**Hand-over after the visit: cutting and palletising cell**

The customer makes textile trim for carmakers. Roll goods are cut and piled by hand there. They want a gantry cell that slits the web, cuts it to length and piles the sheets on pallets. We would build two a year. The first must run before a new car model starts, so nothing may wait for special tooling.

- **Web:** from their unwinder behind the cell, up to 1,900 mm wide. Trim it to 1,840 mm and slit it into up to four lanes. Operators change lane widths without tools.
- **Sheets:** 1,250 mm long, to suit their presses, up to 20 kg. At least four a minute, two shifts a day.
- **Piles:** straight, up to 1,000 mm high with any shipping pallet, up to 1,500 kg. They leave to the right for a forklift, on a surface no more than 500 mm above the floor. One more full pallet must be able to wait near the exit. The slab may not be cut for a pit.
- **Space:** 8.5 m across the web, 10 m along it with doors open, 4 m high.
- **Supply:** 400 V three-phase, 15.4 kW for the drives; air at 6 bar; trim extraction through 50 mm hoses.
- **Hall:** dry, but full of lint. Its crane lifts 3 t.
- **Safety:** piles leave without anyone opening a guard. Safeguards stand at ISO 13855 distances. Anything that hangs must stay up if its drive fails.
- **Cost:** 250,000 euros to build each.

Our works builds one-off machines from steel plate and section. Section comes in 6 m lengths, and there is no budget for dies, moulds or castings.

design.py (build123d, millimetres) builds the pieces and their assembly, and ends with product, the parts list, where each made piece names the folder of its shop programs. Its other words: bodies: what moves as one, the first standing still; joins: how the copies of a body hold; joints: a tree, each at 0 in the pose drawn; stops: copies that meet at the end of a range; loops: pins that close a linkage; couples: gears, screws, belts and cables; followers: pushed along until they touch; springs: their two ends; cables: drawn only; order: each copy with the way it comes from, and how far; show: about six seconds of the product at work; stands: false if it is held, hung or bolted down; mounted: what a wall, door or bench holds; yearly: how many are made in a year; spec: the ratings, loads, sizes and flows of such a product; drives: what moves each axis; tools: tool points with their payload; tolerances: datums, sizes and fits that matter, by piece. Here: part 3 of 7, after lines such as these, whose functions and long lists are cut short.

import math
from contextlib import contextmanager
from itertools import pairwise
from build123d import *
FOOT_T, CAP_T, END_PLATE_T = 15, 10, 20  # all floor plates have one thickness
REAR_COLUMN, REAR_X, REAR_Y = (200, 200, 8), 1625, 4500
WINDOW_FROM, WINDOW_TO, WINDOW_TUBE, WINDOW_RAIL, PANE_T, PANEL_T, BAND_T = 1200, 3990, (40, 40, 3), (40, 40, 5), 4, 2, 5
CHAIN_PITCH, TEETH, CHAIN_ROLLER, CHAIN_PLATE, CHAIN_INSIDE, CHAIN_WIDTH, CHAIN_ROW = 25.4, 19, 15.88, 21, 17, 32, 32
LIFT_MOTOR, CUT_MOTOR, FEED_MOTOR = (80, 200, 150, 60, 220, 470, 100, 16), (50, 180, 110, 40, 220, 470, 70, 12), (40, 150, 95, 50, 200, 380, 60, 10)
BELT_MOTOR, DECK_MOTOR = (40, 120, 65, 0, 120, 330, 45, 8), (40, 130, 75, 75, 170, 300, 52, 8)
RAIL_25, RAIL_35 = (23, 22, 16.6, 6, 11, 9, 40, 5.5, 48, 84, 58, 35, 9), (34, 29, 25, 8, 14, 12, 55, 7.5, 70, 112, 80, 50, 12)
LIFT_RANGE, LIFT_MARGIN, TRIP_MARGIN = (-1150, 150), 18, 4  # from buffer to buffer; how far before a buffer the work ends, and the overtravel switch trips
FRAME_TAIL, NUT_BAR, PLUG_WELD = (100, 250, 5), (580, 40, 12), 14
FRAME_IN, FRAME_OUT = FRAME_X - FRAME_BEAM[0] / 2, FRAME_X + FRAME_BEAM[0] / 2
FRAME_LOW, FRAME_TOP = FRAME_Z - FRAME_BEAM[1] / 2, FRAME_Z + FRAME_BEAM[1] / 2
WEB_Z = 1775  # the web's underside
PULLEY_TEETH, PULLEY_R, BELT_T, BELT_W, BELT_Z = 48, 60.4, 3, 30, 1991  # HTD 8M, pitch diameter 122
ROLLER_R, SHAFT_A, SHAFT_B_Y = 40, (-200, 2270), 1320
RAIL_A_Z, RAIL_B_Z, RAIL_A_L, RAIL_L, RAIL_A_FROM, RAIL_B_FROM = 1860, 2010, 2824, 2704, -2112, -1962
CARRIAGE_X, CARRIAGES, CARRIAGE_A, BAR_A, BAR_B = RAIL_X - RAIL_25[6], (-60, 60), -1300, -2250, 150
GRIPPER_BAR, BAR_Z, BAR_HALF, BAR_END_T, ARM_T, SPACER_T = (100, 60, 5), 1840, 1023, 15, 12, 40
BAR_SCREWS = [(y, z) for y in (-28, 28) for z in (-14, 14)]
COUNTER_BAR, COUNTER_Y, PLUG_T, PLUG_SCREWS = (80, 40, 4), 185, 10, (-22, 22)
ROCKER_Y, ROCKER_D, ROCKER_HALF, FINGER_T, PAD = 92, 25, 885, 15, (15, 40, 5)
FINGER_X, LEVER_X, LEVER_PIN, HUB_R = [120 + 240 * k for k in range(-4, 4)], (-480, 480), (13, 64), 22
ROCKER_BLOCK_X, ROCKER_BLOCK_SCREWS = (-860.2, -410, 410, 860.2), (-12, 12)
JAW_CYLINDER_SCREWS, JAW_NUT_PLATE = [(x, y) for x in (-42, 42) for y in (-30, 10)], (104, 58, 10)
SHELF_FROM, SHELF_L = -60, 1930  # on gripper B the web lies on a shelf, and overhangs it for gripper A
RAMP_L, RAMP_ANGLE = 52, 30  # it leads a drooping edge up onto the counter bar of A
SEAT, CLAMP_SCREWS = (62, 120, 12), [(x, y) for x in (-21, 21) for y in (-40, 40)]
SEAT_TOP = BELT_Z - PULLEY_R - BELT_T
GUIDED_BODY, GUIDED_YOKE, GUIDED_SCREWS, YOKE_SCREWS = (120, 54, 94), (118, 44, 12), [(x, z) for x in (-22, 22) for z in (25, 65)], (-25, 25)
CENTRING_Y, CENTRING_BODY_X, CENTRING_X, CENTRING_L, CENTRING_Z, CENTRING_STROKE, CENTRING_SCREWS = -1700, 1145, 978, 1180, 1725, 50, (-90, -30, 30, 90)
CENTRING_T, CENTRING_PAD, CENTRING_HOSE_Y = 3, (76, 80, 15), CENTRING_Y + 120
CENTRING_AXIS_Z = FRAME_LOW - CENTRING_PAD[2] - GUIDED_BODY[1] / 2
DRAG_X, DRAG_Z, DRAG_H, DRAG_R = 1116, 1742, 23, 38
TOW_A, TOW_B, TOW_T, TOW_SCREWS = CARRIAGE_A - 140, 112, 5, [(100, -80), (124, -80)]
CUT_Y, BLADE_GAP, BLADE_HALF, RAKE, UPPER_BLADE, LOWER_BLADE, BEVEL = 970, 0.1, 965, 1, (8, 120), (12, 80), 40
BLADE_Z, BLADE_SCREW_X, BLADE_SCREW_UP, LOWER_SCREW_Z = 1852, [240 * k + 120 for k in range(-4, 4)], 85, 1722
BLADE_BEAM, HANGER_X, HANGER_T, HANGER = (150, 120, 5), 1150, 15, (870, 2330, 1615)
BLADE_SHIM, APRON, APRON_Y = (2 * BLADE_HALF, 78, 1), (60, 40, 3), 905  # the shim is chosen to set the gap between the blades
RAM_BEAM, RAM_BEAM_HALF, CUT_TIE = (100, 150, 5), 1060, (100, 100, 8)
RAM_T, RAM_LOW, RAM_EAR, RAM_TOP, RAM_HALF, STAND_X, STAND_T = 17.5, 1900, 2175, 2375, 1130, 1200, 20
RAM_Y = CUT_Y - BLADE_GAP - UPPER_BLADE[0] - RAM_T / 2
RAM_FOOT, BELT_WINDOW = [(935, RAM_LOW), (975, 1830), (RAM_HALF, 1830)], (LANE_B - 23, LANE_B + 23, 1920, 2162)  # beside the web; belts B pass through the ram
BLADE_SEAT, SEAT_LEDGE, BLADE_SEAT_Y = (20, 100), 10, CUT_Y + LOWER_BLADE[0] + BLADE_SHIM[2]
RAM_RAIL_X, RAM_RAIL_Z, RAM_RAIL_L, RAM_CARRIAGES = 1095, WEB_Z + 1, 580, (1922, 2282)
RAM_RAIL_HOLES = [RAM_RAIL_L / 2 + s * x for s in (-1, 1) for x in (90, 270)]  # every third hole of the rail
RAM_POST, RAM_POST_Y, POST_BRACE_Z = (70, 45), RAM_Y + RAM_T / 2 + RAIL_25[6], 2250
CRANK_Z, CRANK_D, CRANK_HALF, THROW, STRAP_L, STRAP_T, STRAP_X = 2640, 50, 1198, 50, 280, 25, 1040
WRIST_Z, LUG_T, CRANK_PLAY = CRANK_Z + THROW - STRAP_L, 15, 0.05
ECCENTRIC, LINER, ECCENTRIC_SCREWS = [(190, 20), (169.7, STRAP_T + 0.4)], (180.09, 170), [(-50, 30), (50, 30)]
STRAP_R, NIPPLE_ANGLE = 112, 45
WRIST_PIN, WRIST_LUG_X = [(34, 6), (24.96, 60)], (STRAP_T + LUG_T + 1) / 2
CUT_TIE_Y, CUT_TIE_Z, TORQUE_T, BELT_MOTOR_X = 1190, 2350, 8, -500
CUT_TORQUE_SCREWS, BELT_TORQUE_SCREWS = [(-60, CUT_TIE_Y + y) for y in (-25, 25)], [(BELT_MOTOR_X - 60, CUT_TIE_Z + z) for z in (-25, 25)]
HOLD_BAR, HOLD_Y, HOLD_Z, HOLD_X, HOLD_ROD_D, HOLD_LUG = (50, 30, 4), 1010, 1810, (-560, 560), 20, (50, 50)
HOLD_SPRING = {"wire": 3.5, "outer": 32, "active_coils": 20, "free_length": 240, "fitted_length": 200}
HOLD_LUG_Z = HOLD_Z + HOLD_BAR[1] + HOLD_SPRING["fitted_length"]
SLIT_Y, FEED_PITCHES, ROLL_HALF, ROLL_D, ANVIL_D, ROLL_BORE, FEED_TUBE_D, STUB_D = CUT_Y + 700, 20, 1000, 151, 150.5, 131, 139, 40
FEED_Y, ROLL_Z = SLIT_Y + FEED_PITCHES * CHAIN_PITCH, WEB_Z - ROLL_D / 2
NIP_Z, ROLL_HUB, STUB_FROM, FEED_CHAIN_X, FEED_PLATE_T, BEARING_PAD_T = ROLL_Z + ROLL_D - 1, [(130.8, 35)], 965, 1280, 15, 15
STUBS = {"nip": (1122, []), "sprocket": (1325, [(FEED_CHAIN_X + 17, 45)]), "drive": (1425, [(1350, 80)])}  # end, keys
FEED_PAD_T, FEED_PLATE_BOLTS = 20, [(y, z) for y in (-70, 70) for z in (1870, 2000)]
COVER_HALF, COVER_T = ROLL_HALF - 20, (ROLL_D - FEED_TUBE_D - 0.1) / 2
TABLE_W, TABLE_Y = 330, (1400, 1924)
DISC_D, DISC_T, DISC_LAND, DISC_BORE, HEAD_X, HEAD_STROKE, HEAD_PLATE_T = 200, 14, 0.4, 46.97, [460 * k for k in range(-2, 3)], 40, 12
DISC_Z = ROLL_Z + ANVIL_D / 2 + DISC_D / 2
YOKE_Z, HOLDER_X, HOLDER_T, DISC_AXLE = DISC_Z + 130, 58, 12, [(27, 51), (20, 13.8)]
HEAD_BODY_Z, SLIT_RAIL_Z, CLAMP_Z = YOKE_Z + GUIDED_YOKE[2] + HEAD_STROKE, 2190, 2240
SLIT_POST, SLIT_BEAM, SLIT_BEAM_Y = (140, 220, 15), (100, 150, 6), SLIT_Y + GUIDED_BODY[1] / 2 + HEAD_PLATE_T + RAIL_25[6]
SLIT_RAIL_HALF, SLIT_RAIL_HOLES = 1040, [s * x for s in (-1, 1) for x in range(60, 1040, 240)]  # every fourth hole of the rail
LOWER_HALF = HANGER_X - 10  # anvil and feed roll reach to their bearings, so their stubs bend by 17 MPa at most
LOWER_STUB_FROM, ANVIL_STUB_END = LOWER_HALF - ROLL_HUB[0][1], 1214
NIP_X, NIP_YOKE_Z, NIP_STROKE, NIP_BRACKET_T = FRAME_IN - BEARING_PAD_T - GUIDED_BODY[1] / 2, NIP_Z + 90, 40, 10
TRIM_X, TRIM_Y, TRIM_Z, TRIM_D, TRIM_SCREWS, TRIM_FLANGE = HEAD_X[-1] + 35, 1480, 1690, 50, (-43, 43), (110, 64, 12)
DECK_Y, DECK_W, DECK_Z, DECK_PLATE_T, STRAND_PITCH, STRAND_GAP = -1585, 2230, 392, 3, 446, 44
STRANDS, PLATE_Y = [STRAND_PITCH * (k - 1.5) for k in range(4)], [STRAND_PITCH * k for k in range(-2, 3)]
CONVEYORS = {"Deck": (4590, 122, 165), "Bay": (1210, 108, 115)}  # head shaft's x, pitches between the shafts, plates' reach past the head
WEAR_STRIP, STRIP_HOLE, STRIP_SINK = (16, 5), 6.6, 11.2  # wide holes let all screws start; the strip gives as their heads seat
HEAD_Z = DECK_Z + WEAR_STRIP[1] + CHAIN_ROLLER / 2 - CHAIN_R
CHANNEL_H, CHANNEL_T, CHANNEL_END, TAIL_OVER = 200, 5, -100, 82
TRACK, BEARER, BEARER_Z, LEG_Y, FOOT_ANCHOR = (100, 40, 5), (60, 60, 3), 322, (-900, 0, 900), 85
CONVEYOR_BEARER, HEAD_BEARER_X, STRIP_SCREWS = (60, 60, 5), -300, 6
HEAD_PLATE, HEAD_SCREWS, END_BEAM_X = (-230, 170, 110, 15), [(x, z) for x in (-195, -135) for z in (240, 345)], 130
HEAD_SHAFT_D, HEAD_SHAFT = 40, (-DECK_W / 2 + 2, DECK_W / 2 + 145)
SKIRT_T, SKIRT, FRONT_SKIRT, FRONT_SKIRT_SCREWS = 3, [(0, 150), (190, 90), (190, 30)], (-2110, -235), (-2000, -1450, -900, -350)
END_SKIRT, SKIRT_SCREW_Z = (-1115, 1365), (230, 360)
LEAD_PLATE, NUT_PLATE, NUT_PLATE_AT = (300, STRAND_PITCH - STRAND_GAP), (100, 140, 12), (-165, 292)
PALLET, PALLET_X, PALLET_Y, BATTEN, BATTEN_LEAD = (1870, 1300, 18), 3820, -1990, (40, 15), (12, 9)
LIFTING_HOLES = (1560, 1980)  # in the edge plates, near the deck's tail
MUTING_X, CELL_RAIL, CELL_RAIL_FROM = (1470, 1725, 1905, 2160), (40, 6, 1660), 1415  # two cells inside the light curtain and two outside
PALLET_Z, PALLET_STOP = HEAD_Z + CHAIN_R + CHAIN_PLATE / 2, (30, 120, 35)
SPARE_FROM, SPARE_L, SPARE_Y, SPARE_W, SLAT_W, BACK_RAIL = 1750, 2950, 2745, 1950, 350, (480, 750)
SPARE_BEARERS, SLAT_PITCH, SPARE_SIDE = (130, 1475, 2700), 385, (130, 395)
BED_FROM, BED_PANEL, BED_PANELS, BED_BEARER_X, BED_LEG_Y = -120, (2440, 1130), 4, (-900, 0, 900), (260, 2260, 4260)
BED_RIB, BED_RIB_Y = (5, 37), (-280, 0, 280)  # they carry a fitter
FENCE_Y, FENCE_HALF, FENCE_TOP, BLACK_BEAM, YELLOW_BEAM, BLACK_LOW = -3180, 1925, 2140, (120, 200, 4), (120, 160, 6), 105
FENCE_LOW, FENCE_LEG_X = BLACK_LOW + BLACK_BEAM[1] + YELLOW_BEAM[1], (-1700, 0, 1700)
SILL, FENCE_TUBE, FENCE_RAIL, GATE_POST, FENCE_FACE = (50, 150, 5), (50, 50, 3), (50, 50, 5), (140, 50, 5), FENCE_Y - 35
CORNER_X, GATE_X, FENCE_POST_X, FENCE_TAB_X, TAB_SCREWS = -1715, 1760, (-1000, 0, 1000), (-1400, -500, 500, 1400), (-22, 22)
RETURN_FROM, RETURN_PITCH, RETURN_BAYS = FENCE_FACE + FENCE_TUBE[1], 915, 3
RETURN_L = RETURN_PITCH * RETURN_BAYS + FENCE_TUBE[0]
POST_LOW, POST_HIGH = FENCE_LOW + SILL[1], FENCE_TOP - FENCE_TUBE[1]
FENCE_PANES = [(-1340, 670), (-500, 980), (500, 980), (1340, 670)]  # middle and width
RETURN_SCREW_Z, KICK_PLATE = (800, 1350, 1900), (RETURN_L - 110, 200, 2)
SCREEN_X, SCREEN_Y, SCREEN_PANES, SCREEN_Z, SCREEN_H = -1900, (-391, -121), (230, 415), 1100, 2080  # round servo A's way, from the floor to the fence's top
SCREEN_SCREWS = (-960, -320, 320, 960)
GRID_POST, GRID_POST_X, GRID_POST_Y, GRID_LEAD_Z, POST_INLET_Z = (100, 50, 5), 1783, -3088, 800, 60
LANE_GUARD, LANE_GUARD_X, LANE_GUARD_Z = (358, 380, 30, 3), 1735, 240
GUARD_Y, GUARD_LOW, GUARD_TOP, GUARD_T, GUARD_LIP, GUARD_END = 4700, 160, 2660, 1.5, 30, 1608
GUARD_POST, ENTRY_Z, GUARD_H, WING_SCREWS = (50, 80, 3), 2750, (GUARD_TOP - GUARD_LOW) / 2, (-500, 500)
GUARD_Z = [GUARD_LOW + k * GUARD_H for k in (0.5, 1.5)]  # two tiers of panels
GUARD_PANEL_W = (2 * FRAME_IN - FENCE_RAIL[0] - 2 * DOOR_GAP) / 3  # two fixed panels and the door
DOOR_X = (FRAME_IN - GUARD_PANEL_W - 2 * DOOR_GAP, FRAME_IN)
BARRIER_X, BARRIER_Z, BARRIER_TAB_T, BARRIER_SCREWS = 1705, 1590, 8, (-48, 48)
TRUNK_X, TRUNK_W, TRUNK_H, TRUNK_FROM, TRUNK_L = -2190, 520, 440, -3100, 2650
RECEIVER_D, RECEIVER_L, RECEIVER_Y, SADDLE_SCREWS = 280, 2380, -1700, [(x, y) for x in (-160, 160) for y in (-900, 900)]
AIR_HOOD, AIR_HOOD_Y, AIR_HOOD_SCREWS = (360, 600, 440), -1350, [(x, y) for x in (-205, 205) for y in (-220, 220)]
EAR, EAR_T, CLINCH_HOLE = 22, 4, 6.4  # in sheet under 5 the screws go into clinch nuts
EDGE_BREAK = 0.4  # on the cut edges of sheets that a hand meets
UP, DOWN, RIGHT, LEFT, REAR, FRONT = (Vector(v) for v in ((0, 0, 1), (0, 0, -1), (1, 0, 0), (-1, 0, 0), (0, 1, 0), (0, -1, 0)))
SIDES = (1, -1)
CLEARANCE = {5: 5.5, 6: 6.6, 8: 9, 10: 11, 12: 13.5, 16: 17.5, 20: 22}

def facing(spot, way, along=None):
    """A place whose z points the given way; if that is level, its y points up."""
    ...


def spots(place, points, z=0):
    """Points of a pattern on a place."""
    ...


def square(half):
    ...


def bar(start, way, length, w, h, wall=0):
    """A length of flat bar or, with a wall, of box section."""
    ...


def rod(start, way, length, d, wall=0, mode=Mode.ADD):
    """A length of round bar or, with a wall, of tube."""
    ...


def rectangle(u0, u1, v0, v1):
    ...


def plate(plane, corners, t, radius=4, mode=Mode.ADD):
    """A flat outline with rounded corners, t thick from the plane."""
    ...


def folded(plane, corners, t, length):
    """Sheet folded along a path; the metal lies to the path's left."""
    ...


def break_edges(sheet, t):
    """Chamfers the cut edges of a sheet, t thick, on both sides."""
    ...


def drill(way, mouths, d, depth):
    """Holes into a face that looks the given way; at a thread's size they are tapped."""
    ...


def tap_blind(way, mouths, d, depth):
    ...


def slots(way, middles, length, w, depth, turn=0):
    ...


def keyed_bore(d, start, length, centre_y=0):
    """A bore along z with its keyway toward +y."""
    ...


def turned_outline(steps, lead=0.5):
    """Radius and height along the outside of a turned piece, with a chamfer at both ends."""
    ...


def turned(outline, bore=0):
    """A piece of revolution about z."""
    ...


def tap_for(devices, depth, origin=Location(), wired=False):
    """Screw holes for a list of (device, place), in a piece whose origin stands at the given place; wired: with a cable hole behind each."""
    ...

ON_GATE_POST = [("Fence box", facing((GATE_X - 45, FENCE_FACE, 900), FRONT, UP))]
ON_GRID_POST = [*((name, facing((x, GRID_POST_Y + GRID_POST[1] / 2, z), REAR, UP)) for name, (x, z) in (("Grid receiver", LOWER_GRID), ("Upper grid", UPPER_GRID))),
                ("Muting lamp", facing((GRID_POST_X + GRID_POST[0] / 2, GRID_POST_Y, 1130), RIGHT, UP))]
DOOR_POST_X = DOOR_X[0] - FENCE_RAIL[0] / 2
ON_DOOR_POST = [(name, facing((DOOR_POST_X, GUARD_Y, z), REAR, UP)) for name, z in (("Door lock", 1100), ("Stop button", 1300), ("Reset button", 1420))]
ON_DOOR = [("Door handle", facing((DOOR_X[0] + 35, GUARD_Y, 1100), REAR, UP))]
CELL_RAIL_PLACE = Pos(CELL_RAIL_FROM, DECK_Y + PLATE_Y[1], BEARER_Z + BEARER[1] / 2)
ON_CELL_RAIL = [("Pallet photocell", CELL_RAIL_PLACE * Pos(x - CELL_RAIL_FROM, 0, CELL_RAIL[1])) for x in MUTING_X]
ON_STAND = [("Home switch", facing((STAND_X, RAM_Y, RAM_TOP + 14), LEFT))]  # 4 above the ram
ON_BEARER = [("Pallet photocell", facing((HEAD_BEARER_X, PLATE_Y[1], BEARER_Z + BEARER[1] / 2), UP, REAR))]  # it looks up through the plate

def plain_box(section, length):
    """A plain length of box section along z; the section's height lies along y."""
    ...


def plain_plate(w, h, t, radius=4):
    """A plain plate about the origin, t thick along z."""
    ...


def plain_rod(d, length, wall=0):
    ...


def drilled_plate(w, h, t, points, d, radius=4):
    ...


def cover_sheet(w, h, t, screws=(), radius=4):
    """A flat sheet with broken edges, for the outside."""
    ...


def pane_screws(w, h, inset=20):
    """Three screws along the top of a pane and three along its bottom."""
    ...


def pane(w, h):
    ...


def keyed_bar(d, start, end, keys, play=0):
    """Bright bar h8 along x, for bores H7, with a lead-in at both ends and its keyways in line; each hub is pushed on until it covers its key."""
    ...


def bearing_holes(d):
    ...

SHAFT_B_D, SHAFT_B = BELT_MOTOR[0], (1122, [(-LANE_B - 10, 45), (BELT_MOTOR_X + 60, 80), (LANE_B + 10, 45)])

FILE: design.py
def make_belt_torque_plate():
    """The origin is on shaft B, at the reducer's face."""
    wall, t = CUT_TIE_Y + CUT_TIE[0] / 2 - SHAFT_B_Y, TORQUE_T
    with BuildPart() as piece:
        folded(Plane.XY.offset(-70), [(-90, wall), (0, wall), (0, 70)], t, CUT_TIE_Z + 50 - BELT_Z + 70)
        drill(LEFT, [(-t, y, z) for y, z in square(BELT_MOTOR[6])], 9, t)
        drill(LEFT, [(-t, 0, 0)], SHAFT_B_D + 14, t)
        drill(REAR, [(x - BELT_MOTOR_X, wall + t, z - BELT_Z) for x, z in BELT_TORQUE_SCREWS], 9, t)
    return piece.part


# ---------------------------------------------------------------- Grippers: the origin is the middle of the bar

JAW_DROP = WEB_Z - BAR_Z  # the face that the web lies on


def make_gripper_bar():
    w, h, wall = GRIPPER_BAR
    with BuildPart() as piece:
        bar((-BAR_HALF, 0, 0), RIGHT, 2 * BAR_HALF, *GRIPPER_BAR)
        for way, hole in ((REAR, 9), (FRONT, 14)):  # the screws go in through the front wall
            drill(way, [way * w / 2 + Vector(x, 0, z) for x in ROCKER_BLOCK_X for z in ROCKER_BLOCK_SCREWS], hole, wall)
        drill(UP, [(k + x, y, h / 2) for k in LEVER_X for x, y in JAW_CYLINDER_SCREWS], 6.6, wall)
        drill(UP, [(k, -10, h / 2) for k in LEVER_X], PLUG_WELD, wall)  # plug welds of the nut plates
    return piece.part


def make_jaw_nut_plate():
    return drilled_plate(*JAW_NUT_PLATE, [(x, y + 10) for x, y in JAW_CYLINDER_SCREWS], 6)


def make_shelf():
    """Its front edge is bare, so that the ramp of gripper A passes under it."""
    back = COUNTER_Y - COUNTER_BAR[0] / 2
    with BuildPart() as shelf:
        folded(Plane.YZ.offset(-SHELF_L / 2), [(back, -30), (back, 0), (SHELF_FROM, 0)], 2, SHELF_L)
    return shelf.part


def make_ramp():
    """The origin is on the counter bar's upper rear edge; the crest stays just under the bar's top."""
    apex = 2.5
    with BuildPart() as ramp:
        folded(Plane.YZ.offset(-SHELF_L / 2), [(RAMP_L, apex - RAMP_L * math.tan(math.radians(RAMP_ANGLE))), (0, apex), (0, -28)], 2, SHELF_L)
    return ramp.part


def make_tow_arm():
    """It reaches under the arm of gripper A to the energy chain of B. The origin is on the left bar end's outer face."""
    top = DRAG_Z + 2 * DRAG_R - DRAG_H / 2 - BAR_Z
    with BuildPart() as arm:
        folded(Plane.XZ.offset(-TOW_B - 22), [(0, -92), (0, top), (BAR_HALF + BAR_END_T - DRAG_X - 12, top)], TOW_T, 44)
        drill(RIGHT, [(0, y, z) for y, z in TOW_SCREWS], 6, TOW_T)
    return arm.part


def make_bar_end():
    low, rear = JAW_DROP - COUNTER_BAR[1], COUNTER_Y + COUNTER_BAR[0] / 2
    with BuildPart() as end:
        plate(Plane.YZ, [(-50, 30), (-50, -30), (rear - 100, low), (rear, low), (rear, JAW_DROP + 10), (50, 30)], BAR_END_T, 8)
        drill(RIGHT, [(BAR_END_T, y, z) for y, z in BAR_SCREWS], 8, BAR_END_T)
        drill(RIGHT, [(BAR_END_T, y, z) for y, z in TOW_SCREWS], CLEARANCE[6], BAR_END_T)
        drill(RIGHT, [(BAR_END_T, COUNTER_Y + y, low + COUNTER_BAR[1] / 2) for y in PLUG_SCREWS], 9, BAR_END_T)
    return end.part


def make_counter_bar():
    return plain_box(COUNTER_BAR, 2 * (BAR_HALF - PLUG_T))


def make_bar_plug():
    return drilled_plate(*COUNTER_BAR[:2], PLUG_T, [(x, 0) for x in PLUG_SCREWS], 8, 8)


def make_rocker_shaft():
    with BuildPart() as shaft:
        rod((-ROCKER_HALF, 0, 0), RIGHT, 2 * ROCKER_HALF, ROCKER_D - 0.05)
        drill(REAR, [(x, ROCKER_D / 2, 0) for x in LEVER_X], 8, ROCKER_D)
    return shaft.part


def make_rocker_block():
    front = GRIPPER_BAR[0] / 2 - ROCKER_Y
    with BuildPart() as block:
        bar((-12.5, (front + 23) / 2, 0), RIGHT, 25, 23 - front, 50)
        drill(RIGHT, [(12.5, 0, 0)], ROCKER_D, 25)
        tap_blind(FRONT, [(0, front, z) for z in ROCKER_BLOCK_SCREWS], 8, 22)
    return block.part


def make_finger():
    toe, sole = COUNTER_Y - ROCKER_Y, JAW_DROP + PAD[2]
    with BuildPart() as finger:
        plate(Plane.YZ.offset(-FINGER_T / 2), [(-HUB_R, -HUB_R), (30, -HUB_R), (toe - 22, sole), (toe + 22, sole), (toe + 22, sole + 14), (30, 24.5), (-HUB_R, 24.5)], FINGER_T, 2)
        drill(RIGHT, [(FINGER_T / 2, 0, 0)], ROCKER_D, FINGER_T)
        drill(UP, [(0, 0, 24.5)], 8, 14)
    return finger.part


def make_finger_pad():
    return plain_plate(*PAD, 2)


def make_jaw_lever():
    """The clevis pin runs in its fork."""
    reach, lean = math.hypot(*LEVER_PIN), Plane.YZ.offset(-FINGER_T / 2) * Rot(0, 0, -math.degrees(math.atan2(*LEVER_PIN)))
    with BuildPart() as lever:
        plate(Plane.YZ.offset(-FINGER_T / 2), square(20), FINGER_T, 8)
        plate(Plane(lean), rectangle(-15, 15, 0, reach + 10), FINGER_T, 3)
        plate(Plane(lean), rectangle(-5.1, 5.1, reach - 10, reach + 20), FINGER_T, 4, Mode.SUBTRACT)
        drill(RIGHT, [(FINGER_T / 2, 0, 0)], ROCKER_D, FINGER_T)
        drill(REAR, [(0, 20, 0)], 8, 40)
    return lever.part


CARRIAGE_SCREWS = [(k + y, z) for k in CARRIAGES for y, z in square(RAIL_25[11] / 2)]


def make_gripper_arm():
    """It carries bar A ahead of its carriages, so that the bar passes under the nose beam."""
    y, z, seat = CARRIAGE_A - BAR_A, RAIL_A_Z - BAR_Z, SEAT_TOP - SEAT[2] - BAR_Z
    with BuildPart() as arm:
        plate(Plane.YZ, [(-50, -30), (y + 95, -30), (y + 95, z + 30), (y + 65, seat), (y - 65, seat), (y - 110, z + 35), (-50, 30)], ARM_T)
        drill(RIGHT, [(ARM_T, u, v) for u, v in BAR_SCREWS], 9, ARM_T)
        drill(RIGHT, [(ARM_T, y + u, z + v) for u, v in CARRIAGE_SCREWS], 6.6, ARM_T)
    return arm.part


def make_gripper_hanger():
    z = RAIL_B_Z - BAR_Z
    with BuildPart() as hanger:
        plate(Plane.YZ, [(-50, -30), (50, -30), (92, z - 100), (92, z + 28), (-92, z + 28), (-92, z - 100)], ARM_T)
        drill(RIGHT, [(ARM_T, u, v) for u, v in BAR_SCREWS], 9, ARM_T)
        drill(RIGHT, [(ARM_T, u, z + v) for u, v in CARRIAGE_SCREWS], 6.6, ARM_T)
    return hanger.part


def spacer(length, high, points, d):
    """Its thickness is sawn to suit the width found between the rails."""
    with BuildPart() as block:
        bar((0, 0, 0), UP, SPACER_T, length, high)
        drill(UP, [(x, y, SPACER_T) for x, y in points], d, SPACER_T)
    return block.part


def make_bar_spacer():
    return spacer(100, 60, BAR_SCREWS, 9)


def make_carriage_spacer():
    return spacer(180, 50, CARRIAGE_SCREWS, 6.6)


def make_clamp_seat():
    return drilled_plate(*SEAT, CLAMP_SCREWS, 6)


def make_centring_bracket():
    """The origin is on the yoke's face; the shelf passes under the grippers."""
    shelf, tip = CENTRING_Z - CENTRING_AXIS_Z, CENTRING_X + 8 - (CENTRING_BODY_X - GUIDED_YOKE[2])
    with BuildPart() as bracket:
        folded(Plane.XZ.offset(-110), [(tip, shelf - 5), (0, shelf - 5), (0, 22)], 5, 220)
        drill(LEFT, [(-5, y, 0) for y in YOKE_SCREWS], 9, 5)
        drill(UP, [(tip + 24, y, shelf) for y in CENTRING_SCREWS], 5, 5)
    return bracket.part


def make_centring_plate():
    """With the frame right down it ends 9 above the pallet; its lip reaches the first sheet."""
    t, low = CENTRING_T, PALLET_Z + PALLET[2] + 9 - LIFT_RANGE[0] - CENTRING_Z
    with BuildPart() as piece:
        folded(Plane.XZ.offset(-CENTRING_L / 2), [(50, t), (0, t), (0, round(low)), (20, round(low))], t, CENTRING_L)
        drill(UP, [(32, y, t) for y in CENTRING_SCREWS], 6.6, t)
    return piece.part


# ---------------------------------------------------------------- Guillotine

BLADE_PLACE = facing((0, CUT_Y - BLADE_GAP, BLADE_Z), FRONT) * Rot(0, 0, RAKE)
BLADE_SCREWS = [(x, BLADE_SCREW_UP) for x in BLADE_SCREW_X]


def make_cutter_hanger():
    """It carries the blade beam, the tables and the two lower rolls, which go in from below."""
    with BuildPart() as hanger:
        plate(Plane.YZ, rectangle(*HANGER, FRAME_LOW), HANGER_T, 6)
        slots(RIGHT, [(HANGER_T, y, ROLL_Z - 60) for y in (SLIT_Y, FEED_Y)], 170, 50, HANGER_T, 90)
        drill(RIGHT, [(HANGER_T, y + k, ROLL_Z) for y in (SLIT_Y, FEED_Y) for k, _ in bearing_holes(STUB_D)], 12, HANGER_T)
        drill(RIGHT, [(HANGER_T, TRIM_Y, TRIM_Z)], TRIM_D + 8, HANGER_T)
        drill(RIGHT, [(HANGER_T, TRIM_Y + y, TRIM_Z) for y in TRIM_SCREWS], 6.6, HANGER_T)
    return hanger.part


def make_blade_beam():
    return plain_box(BLADE_BEAM, 2 * HANGER_X)


def make_blade_seat():
    """The lower blade stands on its ledge. Its rebate and the faces of both ram posts are milled in one setting after the frame is welded."""
    (t, h), blade = BLADE_SEAT, LOWER_BLADE[1]
    with BuildPart() as seat:
        plate(Plane.YZ.offset(-HANGER_X), [(0, 0), (0, -blade), (-SEAT_LEDGE, -blade), (-SEAT_LEDGE, -h), (t, -h), (t, 0)], 2 * HANGER_X, 0)
        drill(FRONT, [(x, 0, LOWER_SCREW_Z - WEB_Z) for x in BLADE_SCREW_X], 8, t)
    return seat.part


def make_ram_post():
    """Its rail lies along x on z = 0; the side toward -y is welded to the frame arm."""
    w, t = RAM_POST
    with BuildPart() as post:
        bar((-RAM_RAIL_L / 2 - 1, w / 2 + RAM_RAIL_X - FRAME_IN, -t / 2), RIGHT, RAM_RAIL_L + 2, w, t)
        tap_blind(UP, [(x - RAM_RAIL_L / 2, 0, 0) for x in RAM_RAIL_HOLES], 6, 15)
    return post.part


def make_lower_blade():
    t, h = LOWER_BLADE
    with BuildPart() as blade:
        bar((-BLADE_HALF, t / 2, -h / 2), RIGHT, 2 * BLADE_HALF, t, h)
        drill(FRONT, [(x, 0, LOWER_SCREW_Z - WEB_Z) for x in BLADE_SCREW_X], 9, t)
    return blade.part

def make_upper_blade():
    """The edge lies on the x axis, the flat back on z = 0."""
    t, h = UPPER_BLADE
    with BuildPart() as blade:
        plate(Plane.YZ.offset(-BLADE_HALF), [(0, 0), (h, 0), (h, t), (t / math.tan(math.radians(BEVEL)), t)], 2 * BLADE_HALF, 0)
        drill(UP, [(x, y, t) for x, y in BLADE_SCREWS], 9, t)
    return blade.part


RAM_SCREWS = [(side * RAM_RAIL_X + x, level + z) for side in SIDES for level in RAM_CARRIAGES for x, z in square(RAIL_25[11] / 2)]


def make_ram():
    """Its back, which bears the blade and the carriages, is ground flat once its beam is welded on and the whole is stress-relieved and straightened."""
    ear, back = STAND_X - 5, Plane.XZ.offset(-RAM_T / 2)
    right = [*RAM_FOOT, (RAM_HALF, RAM_EAR), (ear, RAM_EAR), (ear, RAM_TOP)]
    with BuildPart() as beam:
        plate(back, [*right, *((-x, z) for x, z in right[::-1])], RAM_T, 8)
        for x in (-480, -160, 160, 480):
            plate(back, rectangle(x - 125, x + 125, RAM_EAR + 25, RAM_EAR + RAM_BEAM[1] - 25), RAM_T, 40, Mode.SUBTRACT)
        for side in SIDES:
            plate(back, [(side * x, z) for x, z in rectangle(*BELT_WINDOW)][::side], RAM_T, 6, Mode.SUBTRACT)
        drill(REAR, [(p.X, RAM_T / 2, p.Z) for p in spots(BLADE_PLACE, BLADE_SCREWS)], 8, RAM_T)
        drill(REAR, [(x, RAM_T / 2, z) for x, z in RAM_SCREWS], 6.6, RAM_T)
    return beam.part


def make_ram_beam():
    return plain_box(RAM_BEAM, 2 * RAM_BEAM_HALF)


def make_blade_shim():
    return drilled_plate(*BLADE_SHIM, [(x, LOWER_SCREW_Z - WEB_Z + LOWER_BLADE[1] / 2) for x in BLADE_SCREW_X], 11)


def make_wrist_lug():
    with BuildPart() as lug:
        plate(Plane.YZ.offset(-LUG_T / 2), rectangle(-32.5, 32.5, RAM_TOP - WRIST_Z - 45, 30), LUG_T, 10)
        plate(Plane.YZ.offset(-LUG_T / 2), rectangle(-RAM_T / 2, RAM_T / 2, -100, RAM_TOP - WRIST_Z), LUG_T, 0, Mode.SUBTRACT)
        drill(RIGHT, [(LUG_T / 2, 0, 0)], 25, LUG_T)
        drill(FRONT, [(0, -32.5, 0)], 8, 22)
    return lug.part


def make_wrist_pin():
    with BuildPart() as pin:
        turned(turned_outline(WRIST_PIN))
    return pin.part


def make_stand():
    rear = CUT_TIE_Y + CUT_TIE[0] / 2 + 10
    with BuildPart() as stand:
        plate(Plane.YZ, [(800, FRAME_TOP), (rear, FRAME_TOP), (rear, 2420), (RAM_Y + 115, CRANK_Z + 75), (RAM_Y - 115, CRANK_Z + 75), (800, 2420)], STAND_T, 6)
        drill(RIGHT, [(STAND_T, RAM_Y + y, CRANK_Z) for y, _ in bearing_holes(CRANK_D)], 16, STAND_T)
        tap_for(ON_STAND, STAND_T, Pos(STAND_X, 0, 0))
    return stand.part


def make_guillotine_tie():
    half, wall = CUT_TIE[0] / 2, CUT_TIE[2]
    with BuildPart() as tie:
        bar((-STAND_X, 0, 0), RIGHT, 2 * STAND_X, *CUT_TIE)
        drill(UP, [(x, y - CUT_TIE_Y, half) for x, y in CUT_TORQUE_SCREWS], 8, wall)
        drill(REAR, [(x, half, z - CUT_TIE_Z) for x, z in BELT_TORQUE_SCREWS], 8, wall)
    return tie.part


def make_crank_torque_plate():
    """The origin is on the crank shaft, at the reducer's face."""
    seat, rear, t = CUT_TIE_Z + CUT_TIE[1] / 2 - CRANK_Z, CUT_TIE_Y + CUT_TIE[0] / 2 - RAM_Y, TORQUE_T
    with BuildPart() as piece:
        folded(Plane.XZ.offset(-rear), [(-90, seat), (0, seat), (0, 110)], t, rear + 110)
        drill(LEFT, [(-t, y, z) for y, z in square(CUT_MOTOR[6])], 13.5, t)
        drill(LEFT, [(-t, 0, 0)], 64, t)
        drill(UP, [(x, y - RAM_Y, seat + t) for x, y in CUT_TORQUE_SCREWS], 9, t)
    return piece.part


CRANK_KEYS = [(10 - STRAP_X, 45), (CUT_MOTOR[1] / 2, 100), (STRAP_X - 10, 45)]


def make_crank_shaft():
    return keyed_bar(CRANK_D, -CRANK_HALF, CRANK_HALF, CRANK_KEYS, CRANK_PLAY)


def make_eccentric():
    (flange, flange_t), (_, sheave_t) = ECCENTRIC
    with BuildPart() as eccentric:
        turned(turned_outline(ECCENTRIC))
        keyed_bore(CRANK_D, 0, flange_t + sheave_t, -THROW)
        drill(FRONT, [(0, -flange / 2, flange_t / 2)], 8, flange / 2 - THROW - CRANK_D / 2 + 2)
        drill(UP, [(x, y, flange_t + sheave_t) for x, y in ECCENTRIC_SCREWS], 8, flange_t + sheave_t)
    return eccentric.part


def make_eccentric_cover():
    with BuildPart() as cover:
        rod((0, 0, 0), UP, 4, ECCENTRIC[0][0])
        drill(UP, [(0, -THROW, 4)], CRANK_D + 2, 4)
        drill(UP, [(x, y, 4) for x, y in ECCENTRIC_SCREWS], 9, 4)
    return cover.part


GREASE_WAY = RIGHT.rotate(Axis.Z, NIPPLE_ANGLE)  # beside the loaded arc; the eccentric carries the grease round


def make_strap_liner():
    with BuildPart() as liner:
        turned(turned_outline([(LINER[0], STRAP_T)]), LINER[1])
        drill(GREASE_WAY, [GREASE_WAY * (LINER[0] / 2 + 1) + UP * STRAP_T / 2], 4, 10)
    return liner.part


STRAP_BORES, STRAP_HOLES = [(0, 0, 180), (0, -STRAP_L, 28)], [(-101, 0), (101, 0), (0, -125), (0, -225)]  # the small holes hold it on the mill


def make_strap():
    with BuildPart() as strap:
        with BuildSketch():
            Circle(STRAP_R)
            Polygon((-55, 0), (-30, -STRAP_L), (30, -STRAP_L), (55, 0), align=None)
            with Locations((0, -STRAP_L)):
                Circle(30)
        extrude(amount=STRAP_T)
        for x, y, d in STRAP_BORES + [(x, y, 6.6) for x, y in STRAP_HOLES]:
            drill(UP, [(x, y, STRAP_T)], d, STRAP_T)
        drill(GREASE_WAY, [GREASE_WAY * (STRAP_R + 1) + UP * STRAP_T / 2], 6, 30)
    return strap.part


def make_hold_down_bar():
    """Wide holes let the rods find their bushes before their screws, which go in through the sole, are tightened."""
    _, h, wall = HOLD_BAR
    with BuildPart() as foot:
        bar((-BLADE_HALF, 0, h / 2), RIGHT, 2 * BLADE_HALF, *HOLD_BAR)
        drill(UP, [(x, 0, h) for x in HOLD_X], 11.5, wall)
        drill(DOWN, [(x, 0, 0) for x in HOLD_X], 18, wall)
    return foot.part


HOLD_ROD_L = HOLD_LUG_Z + HOLD_LUG[1] - HOLD_Z - HOLD_BAR[1]


def make_hold_down_rod():
    with BuildPart() as piece:
        rod((0, 0, 0), UP, HOLD_ROD_L, HOLD_ROD_D - 0.06)
        for way, z in ((UP, HOLD_ROD_L), (DOWN, 0)):
            tap_blind(way, [(0, 0, z)], 10, 21)
    return piece.part


def make_hold_down_lug():
    reach = HOLD_Y - RAM_Y - RAM_T / 2
    with BuildPart() as lug:
        bar((0, -reach, HOLD_LUG[1] / 2), REAR, reach + 25, *HOLD_LUG)
        drill(UP, [(0, 0, HOLD_LUG[1])], 23, HOLD_LUG[1])
    return lug.part


def make_hold_down_spring():
    return plain_rod(HOLD_SPRING["outer"], HOLD_SPRING["fitted_length"], HOLD_SPRING["wire"])


# ---------------------------------------------------------------- Slitter and feed

def make_table():
    half = TABLE_W / 2
    with BuildPart() as table:
        folded(Plane.YZ.offset(-HANGER_X), [(half, -40), (half, 0), (-half, 0), (-half, -40)], 3, 2 * HANGER_X)
        drill(UP, [(side * TRIM_X, TRIM_Y - TABLE_Y[0], 0) for side in SIDES], TRIM_D, 3)  # for the edge trim, in the table behind the knives
    return table.part


def make_trim_hood():
    """The origin is over the table's hole."""
    with BuildPart() as hood:
        folded(Plane.YZ.offset(-TRIM_D / 2 - 2), [(70, 30), (0, 30), (-28, 2), (-55, 2)], 2, TRIM_D + 4)
    return hood.part


def make_anvil_tube():
    return plain_rod(ANVIL_D, 2 * LOWER_HALF, (ANVIL_D - ROLL_BORE) / 2)


def make_feed_tube():
    return plain_rod(FEED_TUBE_D, 2 * LOWER_HALF, (FEED_TUBE_D - ROLL_BORE) / 2)


def make_idle_tube():
    return plain_rod(FEED_TUBE_D, 2 * ROLL_HALF, (FEED_TUBE_D - ROLL_BORE) / 2)


def make_nip_bracket():
    """The origin is on the yoke's face."""
    t, back, axis = NIP_BRACKET_T, GUIDED_BODY[1] / 2 + NIP_BRACKET_T, NIP_Z - NIP_YOKE_Z
    with BuildPart() as bracket:
        folded(Plane.XZ.offset(-95), [(back, axis - 40), (back, 0), (-40, 0)], t, 190)
        drill(DOWN, [(0, y, -t) for y in YOKE_SCREWS], 9, t)
        drill(RIGHT, [(back, y, axis) for y, _ in bearing_holes(STUB_D)], 12, t)
    return bracket.part


def make_roll_cover():
    return plain_rod(ROLL_D, 2 * COVER_HALF, COVER_T)


def make_nip_stub():
    return keyed_bar(STUB_D, STUB_FROM, *STUBS["nip"])


def make_sprocket_stub():
    return keyed_bar(STUB_D, LOWER_STUB_FROM, *STUBS["sprocket"])


def make_drive_stub():
    return keyed_bar(STUB_D, LOWER_STUB_FROM, *STUBS["drive"])


def make_roll_hub():
    with BuildPart() as hub:
        turned(turned_outline(ROLL_HUB), STUB_D)
    return hub.part


def make_feed_plate():
    t = FEED_PLATE_T
    with BuildPart() as piece:
        plate(Plane.XY, rectangle(-100, 100, -90, 2030 - ROLL_Z), t, 15)
        drill(UP, [(x, y, t) for x, y in square(FEED_MOTOR[6])], 11, t)
        drill(UP, [(y, z - ROLL_Z, t) for y, z in FEED_PLATE_BOLTS], 13.5, t)
        drill(UP, [(0, 0, t)], STUB_D + 14, t)
    return piece.part


def make_slitter_post():
    return plain_plate(*SLIT_POST)


def make_slitter_beam():
    with BuildPart() as beam:
        bar((-STAND_X, SLIT_BEAM[0] / 2, 0), RIGHT, 2 * STAND_X, *SLIT_BEAM)
        drill(FRONT, [(x, 0, 0) for x in (*SLIT_RAIL_HOLES, -SLIT_RAIL_HALF - 12, SLIT_RAIL_HALF + 12)], 6, SLIT_BEAM[2])
    return beam.part


def make_head_plate():
    t, low = HEAD_PLATE_T, HEAD_BODY_Z - SLIT_RAIL_Z
    with BuildPart() as piece:
        plate(Plane.XY, rectangle(-60, 60, low, CLAMP_Z - SLIT_RAIL_Z + 20), t, 8)
        drill(UP, [(x, y, t) for x, y in square(RAIL_25[11] / 2)], 6.6, t)
        drill(UP, [(0, CLAMP_Z - SLIT_RAIL_Z, t), *((x, low + z, t) for x, z in GUIDED_SCREWS)], 8, t)
    return piece.part


def make_disc_holder():
    """The origin is on the yoke's face."""
    t = HOLDER_T
    with BuildPart() as holder:
        folded(Plane.XZ.offset(-25), [(HOLDER_X + t, DISC_Z - YOKE_Z - 25), (HOLDER_X + t, 0), (-45, 0)], t, 50)
        drill(DOWN, [(x, 0, -t) for x in YOKE_SCREWS], 9, t)
        drill(RIGHT, [(HOLDER_X + t, 0, DISC_Z - YOKE_Z)], 12, t)
    return holder.part


def make_disc_guard():
    low = DISC_Z - YOKE_Z
    with BuildPart() as guard:
        folded(Plane.XZ.offset(-115), [(32.5, -HOLDER_T), (-42, -HOLDER_T), (-42, low - 60)], 2, 230)
        slots(LEFT, [(-42, 0, low - 50)], 160, 60, 2, 90)
        drill(DOWN, [(x, 0, -HOLDER_T - 2) for x in YOKE_SCREWS], 9, 2)
    return guard.part


def make_disc_axle():
    with BuildPart() as axle:
        turned(turned_outline(DISC_AXLE), 13.5)
    return axle.part


# ---------------------------------------------------------------- Conveyors and decks

def tail_x(name):
    return -CONVEYORS[name][1] * CHAIN_PITCH


def plate_screws(name):
    return [tail_x(name) + 220, tail_x(name) / 2, -220]


def strip_screws(name):
    return [round(-140 + k * (tail_x(name) + 280) / (STRIP_SCREWS - 1)) for k in range(STRIP_SCREWS)]


def channel(name, side):
    start, y, low = tail_x(name) - TAIL_OVER, DECK_W / 2, DECK_Z - CHANNEL_H
    with BuildPart() as piece:
        folded(Plane.YZ.offset(start), [(y - 60, low), (y, low), (y, DECK_Z), (y - 60, DECK_Z)], CHANNEL_T, CHANNEL_END - start)
        break_edges(piece, CHANNEL_T)
        drill(REAR, [(x, y, z) for x, z in HEAD_SCREWS], 11, CHANNEL_T)
        drill(UP, [(x, y - 34, DECK_Z) for x in plate_screws(name)], 5, CHANNEL_T)
        if side < 0:
            if name == "Deck":
                drill(REAR, [(x, y, z) for x in FRONT_SKIRT_SCREWS for z in SKIRT_SCREW_Z], 5, CHANNEL_T)
            mirror(about=Plane.XZ, mode=Mode.REPLACE)
    return piece.part


def make_deck_front_channel():
    return channel("Deck", -1)


def make_deck_rear_channel():
    return channel("Deck", 1)


def make_bay_front_channel():
    return channel("Bay", -1)


def make_bay_rear_channel():
    return channel("Bay", 1)


def make_deck_track():
    return track("Deck")


def make_bay_track():
    return track("Bay")


def track(name):
    with BuildPart() as piece:
        bar((tail_x(name) + 100, 0, DECK_Z - TRACK[1] / 2), RIGHT, -tail_x(name) - 200, *TRACK)
        drill(UP, [(x, s * 34, DECK_Z) for x in plate_screws(name) for s in SIDES], 5, TRACK[2])
        drill(UP, [(x, 0, DECK_Z) for x in strip_screws(name)], 5, TRACK[2])
    return piece.part


def wear_strip(name):
    with BuildPart() as strip:
        bar((tail_x(name) + 100, 0, WEAR_STRIP[1] / 2), RIGHT, -tail_x(name) - 200, *WEAR_STRIP)
        with Locations(*[(x, 0, WEAR_STRIP[1]) for x in strip_screws(name)]):
            CounterSinkHole(STRIP_HOLE / 2, STRIP_SINK / 2, counter_sink_angle=90)
    return strip.part


def make_deck_wear_strip():
    return wear_strip("Deck")


def make_bay_wear_strip():
    return wear_strip("Bay")


def top_plate_edges(edge):
    """From and to across an inner or an outer plate, and its two rows of screws."""
    near = (STRAND_GAP - STRAND_PITCH) / 2
    return near, STRAND_PITCH / 2 if edge else -near, (34 - STRAND_PITCH / 2, STRAND_PITCH / 2 - 34)


def top_plate(name, edge):
    near, far, rows = top_plate_edges(edge)
    with BuildPart() as piece:
        plate(Plane.XY.offset(-DECK_PLATE_T / 2), rectangle(tail_x(name) - TAIL_OVER, CONVEYORS[name][2], near, far), DECK_PLATE_T)
        break_edges(piece, DECK_PLATE_T)
        drill(UP, [(x, y, DECK_PLATE_T / 2) for x in plate_screws(name) for y in rows], 6.6, DECK_PLATE_T)
        if not edge:
            drill(UP, [(HEAD_BEARER_X, 0, DECK_PLATE_T / 2)], 22, DECK_PLATE_T)
            if name == "Deck":
                drill(UP, [(x - CONVEYORS[name][0], 0, DECK_PLATE_T / 2) for x in MUTING_X], 14, DECK_PLATE_T)
        elif name == "Deck":
            drill(UP, [(x - CONVEYORS[name][0], (near + far) / 2, DECK_PLATE_T / 2) for x in LIFTING_HOLES], 30, DECK_PLATE_T)
    return piece.part


def make_deck_plate():
    return top_plate("Deck", False)


def make_deck_edge_plate():
    return top_plate("Deck", True)


def make_bay_plate():
    return top_plate("Bay", False)


def make_bay_edge_plate():
    return top_plate("Bay", True)


def make_lead_plate():
    return drilled_plate(*LEAD_PLATE, DECK_PLATE_T, [(0, y) for y in top_plate_edges(False)[2]], 6.6)


def make_nut_plate():
    return drilled_plate(*NUT_PLATE, [(x - NUT_PLATE_AT[0], z - NUT_PLATE_AT[1]) for x, z in HEAD_SCREWS], 10)


def make_bearer():
    """The one at the head carries the photocell."""
    with BuildPart() as bearer:
        bar((0, CHANNEL_T - DECK_W / 2, BEARER_Z), REAR, DECK_W - 2 * CHANNEL_T, *CONVEYOR_BEARER)
        tap_for(ON_BEARER, CONVEYOR_BEARER[2], Pos(HEAD_BEARER_X, 0, 0))
    return bearer.part


def make_leg():
    return plain_box(BEARER, BEARER_Z - BEARER[1] / 2 - FOOT_T)


def make_foot():
    with BuildPart() as foot:
        plate(Plane.XY, rectangle(-45, FOOT_ANCHOR + 25, -45, 45), FOOT_T, 8)
        drill(UP, [(FOOT_ANCHOR, 0, FOOT_T)], 15, FOOT_T)
    return foot.part


def make_tail_lug():
    with BuildPart() as lug:
        plate(Plane.XZ, rectangle(-40, 100, -34, DECK_Z - HEAD_Z), 20)
        drill(REAR, [(0, 0, 0)], 20, 20)
    return lug.part


def conveyor_head_plate(driven):
    """It carries the head shaft; its slots take up the chains."""
    start, end, low, t = HEAD_PLATE
    with BuildPart() as piece:
        plate(Plane.XZ, rectangle(start, end, low, DECK_Z), t, 6)
        break_edges(piece, t)
        slots(REAR, [(x, 0, z) for x, z in HEAD_SCREWS], 36, 12, t)
        drill(REAR, [(x, 0, HEAD_Z) for x, _ in bearing_holes(HEAD_SHAFT_D)], 12, t)
        drill(REAR, [(END_BEAM_X + x, 0, DECK_Z - COUNTER_BAR[1] / 2) for x in PLUG_SCREWS], 9, t)
        if driven:
            drill(REAR, [(x, 0, HEAD_Z + z) for x, z in square(DECK_MOTOR[6])], 9, t)
            drill(REAR, [(0, 0, HEAD_Z)], HEAD_SHAFT_D + 14, t)
    return piece.part


def make_front_head_plate():
    return conveyor_head_plate(False)


def make_rear_head_plate():
    return conveyor_head_plate(True)


def make_middle_plate():
    """It hangs on the end beam and carries the head shaft's middle bearing."""
    t, low, beam, under = HEAD_PLATE[3], HEAD_Z - 45, END_BEAM_X - COUNTER_BAR[0] / 2, DECK_Z - COUNTER_BAR[1]
    with BuildPart() as piece:
        plate(Plane.XZ, [(-100, low), (beam, low), (beam + 70, under - 15), (beam + 70, under), (beam, under), (beam, DECK_Z - 2), (-100, DECK_Z - 2)], t, 4)
        slots(REAR, [(0, 0, HEAD_Z - 40)], 130, 50, t, 90)
        drill(REAR, [(x, 0, HEAD_Z) for x, _ in bearing_holes(HEAD_SHAFT_D)], 12, t)
    return piece.part


HEAD_KEYS = [*((y + 17, 45) for y in STRANDS), (DECK_W / 2 + 80, 80)]


def skirt(start, end, top, screws):
    """A guard with a toe, along y; it stands out toward +x."""
    with BuildPart() as piece:
        folded(Plane.XZ.offset(-end), [(0, top), *SKIRT], SKIRT_T, end - start)
        break_edges(piece, SKIRT_T)
        if screws:
            drill(RIGHT, [(SKIRT_T, y, z) for y, z in screws], 6.6, SKIRT_T)
    return piece.part


def make_head_shaft():
    return keyed_bar(HEAD_SHAFT_D, *HEAD_SHAFT, HEAD_KEYS)


def make_bay_end_beam():
    return plain_box(COUNTER_BAR, DECK_W - 2 * PLUG_T)


def make_transfer_plate():
    return plain_plate(70, STRAND_PITCH - 2 * STRAND_GAP, DECK_PLATE_T)


def make_pallet_stop():
    return plain_box((PALLET_STOP[0], PALLET_STOP[2]), PALLET_STOP[1])


def make_front_skirt():
    return skirt(*FRONT_SKIRT, 400, [(x, z) for x in FRONT_SKIRT_SCREWS for z in SKIRT_SCREW_Z])


def make_end_skirt():
    return skirt(*END_SKIRT, 432, [])


def make_spare_skirt():
    return skirt(-SPARE_W / 2 - 20, SPARE_W / 2 + 60, 410, [])


def make_pallet_board():
    """A carrier that stays on the conveyor: a pile that leaves by forklift is built on a shipping pallet laid on it."""
    return plain_plate(*PALLET, 0)


BATTEN_SIDE = [(BATTEN[0] / 2 - BATTEN_LEAD[0], -BATTEN[1] / 2), (BATTEN[0] / 2, BATTEN_LEAD[1] - BATTEN[1] / 2), (BATTEN[0] / 2, BATTEN[1] / 2)]
BATTEN_SECTION = [*BATTEN_SIDE, *((-x, y) for x, y in BATTEN_SIDE[::-1])]


def make_batten():
    """Its bevels find the chain from 15 aside."""
    with BuildPart() as batten:
        plate(Plane.XY, BATTEN_SECTION, PALLET[0], 0)
    return batten.part


def make_cell_rail():
    w, t, length = CELL_RAIL
    with BuildPart() as rail:
        bar((0, 0, t / 2), RIGHT, length, w, t)
        tap_for(ON_CELL_RAIL, t, CELL_RAIL_PLACE)
    return rail.part


def make_lane_guard():
    return pan(*LANE_GUARD)


def make_bed_rib():
    return plain_box(BED_RIB, BED_PANEL[0])


def make_spare_bearer():
    return plain_box(BEARER, SPARE_W - 6)


def make_back_post():
    return plain_box(FENCE_TUBE, BACK_RAIL[1] - SPARE_SIDE[0])


def make_bed_bearer():
    return plain_box(BEARER, BED_PANELS * BED_PANEL[1])


def make_spare_side():
    return pan(SPARE_L, SPARE_SIDE[1] - SPARE_SIDE[0], 18, 3)


def make_spare_slat():
    return pan(SPARE_L, SLAT_W, 43, 3)


def make_back_rail():
    return pan(SPARE_L, BACK_RAIL[1] - BACK_RAIL[0], 30, 3)


def pan(length, w, deep, t):
    """A shallow channel along x: its back lies on z = 0, its flanges point down."""
    with BuildPart() as piece:
        folded(Plane.YZ.offset(-length / 2), [(w / 2, -deep), (w / 2, 0), (-w / 2, 0), (-w / 2, -deep)], t, length)
        break_edges(piece, t)
    return piece.part


def make_bed_panel():
    half = BED_PANEL[1] / 2 - 2
    with BuildPart() as panel:
        folded(Plane.YZ.offset(-BED_PANEL[0] / 2), [(half - 22, -40), (half, -40), (half, 0), (-half, 0), (-half, -40), (22 - half, -40)], 3, BED_PANEL[0])
    return panel.part


# ---------------------------------------------------------------- Fence and air supply

FENCE_FROM, FENCE_TO, PANE_H = CORNER_X - FENCE_TUBE[0] / 2, GATE_X + GATE_POST[0] / 2, POST_HIGH - POST_LOW + 80
FRONT_PANE_X = [middle + x for middle, w in FENCE_PANES for x, _ in pane_screws(w, 0)[::2]]
RETURN_PANES = [FENCE_TUBE[0] / 2 + RETURN_PITCH * (k + 0.5) for k in range(RETURN_BAYS)]
RETURN_PANE_X = [middle + x for middle in RETURN_PANES for x, _ in pane_screws(RETURN_PITCH - 20, 0)[::2]]


def make_black_beam():
    return plain_box(BLACK_BEAM, 2 * FENCE_HALF)


def make_black_cap():
    return plain_plate(*BLACK_BEAM[:2], 3, 8)


def make_yellow_cap():
    return plain_plate(*YELLOW_BEAM[:2], 3, 12)


def make_short_leg():
    return plain_box(BEARER, BLACK_LOW - FOOT_T)


def make_floor_tie():
    return plain_box(WINDOW_TUBE, FENCE_LEG_X[2] - BEARER[0])


def make_yellow_beam():
    with BuildPart() as beam:
        bar((-FENCE_HALF, 0, -YELLOW_BEAM[1] / 2), RIGHT, 2 * FENCE_HALF, *YELLOW_BEAM)
        drill(UP, [(x + k, RETURN_FROM + 24 - FENCE_Y, 0) for x in FENCE_TAB_X for k in TAB_SCREWS], 6, YELLOW_BEAM[2])
    return beam.part


def fence_rail(section, start, end, screws, level, inside=REAR):
    with BuildPart() as rail:
        bar((start, 0, 0), RIGHT, end - start, *section)
        drill(inside, [inside * section[0] / 2 + Vector(x, 0, level) for x in screws], 5, section[2])
    return rail.part


def make_front_sill():
    return fence_rail(SILL, FENCE_FROM, FENCE_TO, FRONT_PANE_X, SILL[1] / 2 - 20)


def make_front_rail():
    return fence_rail(FENCE_RAIL, FENCE_FROM, FENCE_TO, FRONT_PANE_X, -5)


def make_return_sill():
    return fence_rail(SILL, 0, RETURN_L, RETURN_PANE_X, SILL[1] / 2 - 20, FRONT)


def make_return_rail():
    return fence_rail(FENCE_RAIL, 0, RETURN_L, RETURN_PANE_X, -5, FRONT)


def make_fence_post():
    return plain_box(FENCE_TUBE, POST_HIGH - POST_LOW)


def make_corner_post():
    return joining_post(FENCE_RAIL, [(REAR, 5)])


def make_return_stile():
    return joining_post(FENCE_TUBE, [(FRONT, 6.6), (REAR, 11)])


def joining_post(section, holes):
    with BuildPart() as post:
        bar((0, 0, POST_LOW), UP, POST_HIGH - POST_LOW, *section)
        for way, hole in holes:
            drill(way, [way * section[1] / 2 + UP * z for z in RETURN_SCREW_Z], hole, section[2])
    return post.part


def make_screen_post():
    with BuildPart() as post:
        bar((0, 0, FOOT_T), UP, FENCE_TOP - FOOT_T, *FENCE_RAIL)
        for way in (LEFT, REAR):
            drill(way, [way * FENCE_RAIL[0] / 2 + UP * (SCREEN_Z + z) for z in SCREEN_SCREWS], 5, FENCE_RAIL[2])
    return post.part


def screen_pane(w, posts):
    """The origin is on the first post; the pane runs toward -x."""
    with BuildPart() as piece:
        plate(Plane.XY, rectangle(FENCE_RAIL[0] / 2 - w, FENCE_RAIL[0] / 2, -SCREEN_H / 2, SCREEN_H / 2), PANE_T)
        drill(UP, [(-x, z, PANE_T) for x in posts for z in SCREEN_SCREWS], 8, PANE_T)
    return piece.part


def make_screen_front():
    return screen_pane(SCREEN_PANES[0], [0])


def make_screen_side():
    return screen_pane(SCREEN_PANES[1], [0, SCREEN_Y[1] - SCREEN_Y[0]])


def make_gate_post():
    with BuildPart() as post:
        bar((0, 0, POST_LOW), UP, POST_HIGH - POST_LOW, *GATE_POST)
        drill(REAR, [(BARRIER_X - GATE_X, GATE_POST[1] / 2, BARRIER_Z + z) for z in BARRIER_SCREWS], 5, GATE_POST[2])
        drill(REAR, [(GRID_POST_X - GATE_X, GATE_POST[1] / 2, GRID_LEAD_Z)], 25, GATE_POST[2])
        tap_for(ON_GATE_POST, GATE_POST[2], Pos(GATE_X, FENCE_FACE + GATE_POST[1] / 2, 0), wired=True)
    return post.part


def make_grid_post():
    w, deep, wall = GRID_POST
    with BuildPart() as post:
        bar((0, 0, FOOT_T), UP, FENCE_TOP - FOOT_T, *GRID_POST)
        drill(FRONT, [(0, -deep / 2, GRID_LEAD_Z)], 25, wall)
        drill(LEFT, [(-w / 2, 0, POST_INLET_Z)], 25, wall)
        tap_for(ON_GRID_POST, wall, Pos(GRID_POST_X, GRID_POST_Y, 0), wired=True)
    return post.part


DOOR_PLACE = facing((sum(DOOR_X) / 2, GUARD_Y, GUARD_Z[0]), REAR, UP)


def make_guard_post():
    return plain_box(GUARD_POST, ENTRY_Z + 55 - FOOT_T)


def make_door_post():
    half, wall = FENCE_RAIL[1] / 2, FENCE_RAIL[2]
    with BuildPart() as post:
        bar((0, 0, FOOT_T), UP, GUARD_TOP - FOOT_T, *FENCE_RAIL)
        drill(FRONT, [(0, -half, POST_INLET_Z)], 25, wall)
        tap_for(ON_DOOR_POST, wall, Pos(DOOR_POST_X, GUARD_Y - half, 0), wired=True)
    return post.part


def make_guard_panel():
    with BuildPart() as panel:
        add(pan(GUARD_H, GUARD_PANEL_W, GUARD_LIP, GUARD_T))
        slots(UP, [(x, 0, 0) for x in range(-500, -340, 20)], 300, 8, GUARD_T, 90)  # to look in before the reset is pressed
        chamfer([edge for face in panel.faces() for slot in face.inner_wires() for edge in slot.edges()], EDGE_BREAK)
        tap_for(ON_DOOR, GUARD_T, DOOR_PLACE)
    return panel.part


def make_guard_wing():
    """It closes the guard against the rear column. The origin is on the post's outer rear edge, at half height."""
    w, deep, high = GUARD_END - FRAME_IN - GUARD_POST[0], GUARD_Y - REAR_Y - REAR_COLUMN[1] / 2, GUARD_H
    with BuildPart() as wing:
        folded(Plane.XY.offset(-high / 2), [(w + GUARD_LIP, GUARD_T - deep), (w, GUARD_T - deep), (w, 0), (0, 0), (0, -GUARD_LIP)], GUARD_T, high)
        break_edges(wing, GUARD_T)
        drill(REAR, [(REAR_X - FRAME_IN - GUARD_POST[0], GUARD_T - deep, z) for z in WING_SCREWS], 6.6, GUARD_T)
    return wing.part


def make_tube_cap():
    return plain_plate(*FENCE_TUBE[:2], 3, 6)


def make_sill_cap():
    return plain_plate(*SILL[:2], 3, 6)


def make_fence_tab():
    return drilled_plate(80, 44, 10, [(x, 2) for x in TAB_SCREWS], 6.6)


def make_return_leg():
    return plain_box(FENCE_TUBE, FENCE_LOW - FOOT_T)


def make_kick_plate():
    return cover_sheet(*KICK_PLATE)


def make_narrow_pane():
    return pane(FENCE_PANES[0][1], PANE_H)


def make_wide_pane():
    return pane(FENCE_PANES[1][1], PANE_H)


def make_return_pane():
    return pane(RETURN_PITCH - 20, PANE_H)


def make_barrier():
    return plain_box(FENCE_TUBE, -RETURN_FROM - 2 * BARRIER_TAB_T)


def make_barrier_tab():
    return drilled_plate(FENCE_TUBE[0], 130, BARRIER_TAB_T, [(0, z) for z in BARRIER_SCREWS], 6.6)


def make_trunk_end():
    return cover_sheet(TRUNK_W, TRUNK_H - FOOT_T, 3, radius=6)

def make_trunk():
    """The dark casing left of the bay; the air receiver stands on it."""
    half = TRUNK_W / 2
    with BuildPart() as trunk:
        folded(Plane.XZ.offset(-TRUNK_FROM - TRUNK_L), [(half + 25, FOOT_T + 3), (half, FOOT_T + 3), (half, TRUNK_H), (-half, TRUNK_H), (-half, FOOT_T + 3), (-half - 25, FOOT_T + 3)], 3, TRUNK_L)
        break_edges(trunk, 3)
        drill(UP, [(x, RECEIVER_Y + y, TRUNK_H) for x, y in SADDLE_SCREWS] + [(x, AIR_HOOD_Y + y, TRUNK_H) for x, y in AIR_HOOD_SCREWS], CLINCH_HOLE, 3)
    return trunk.part
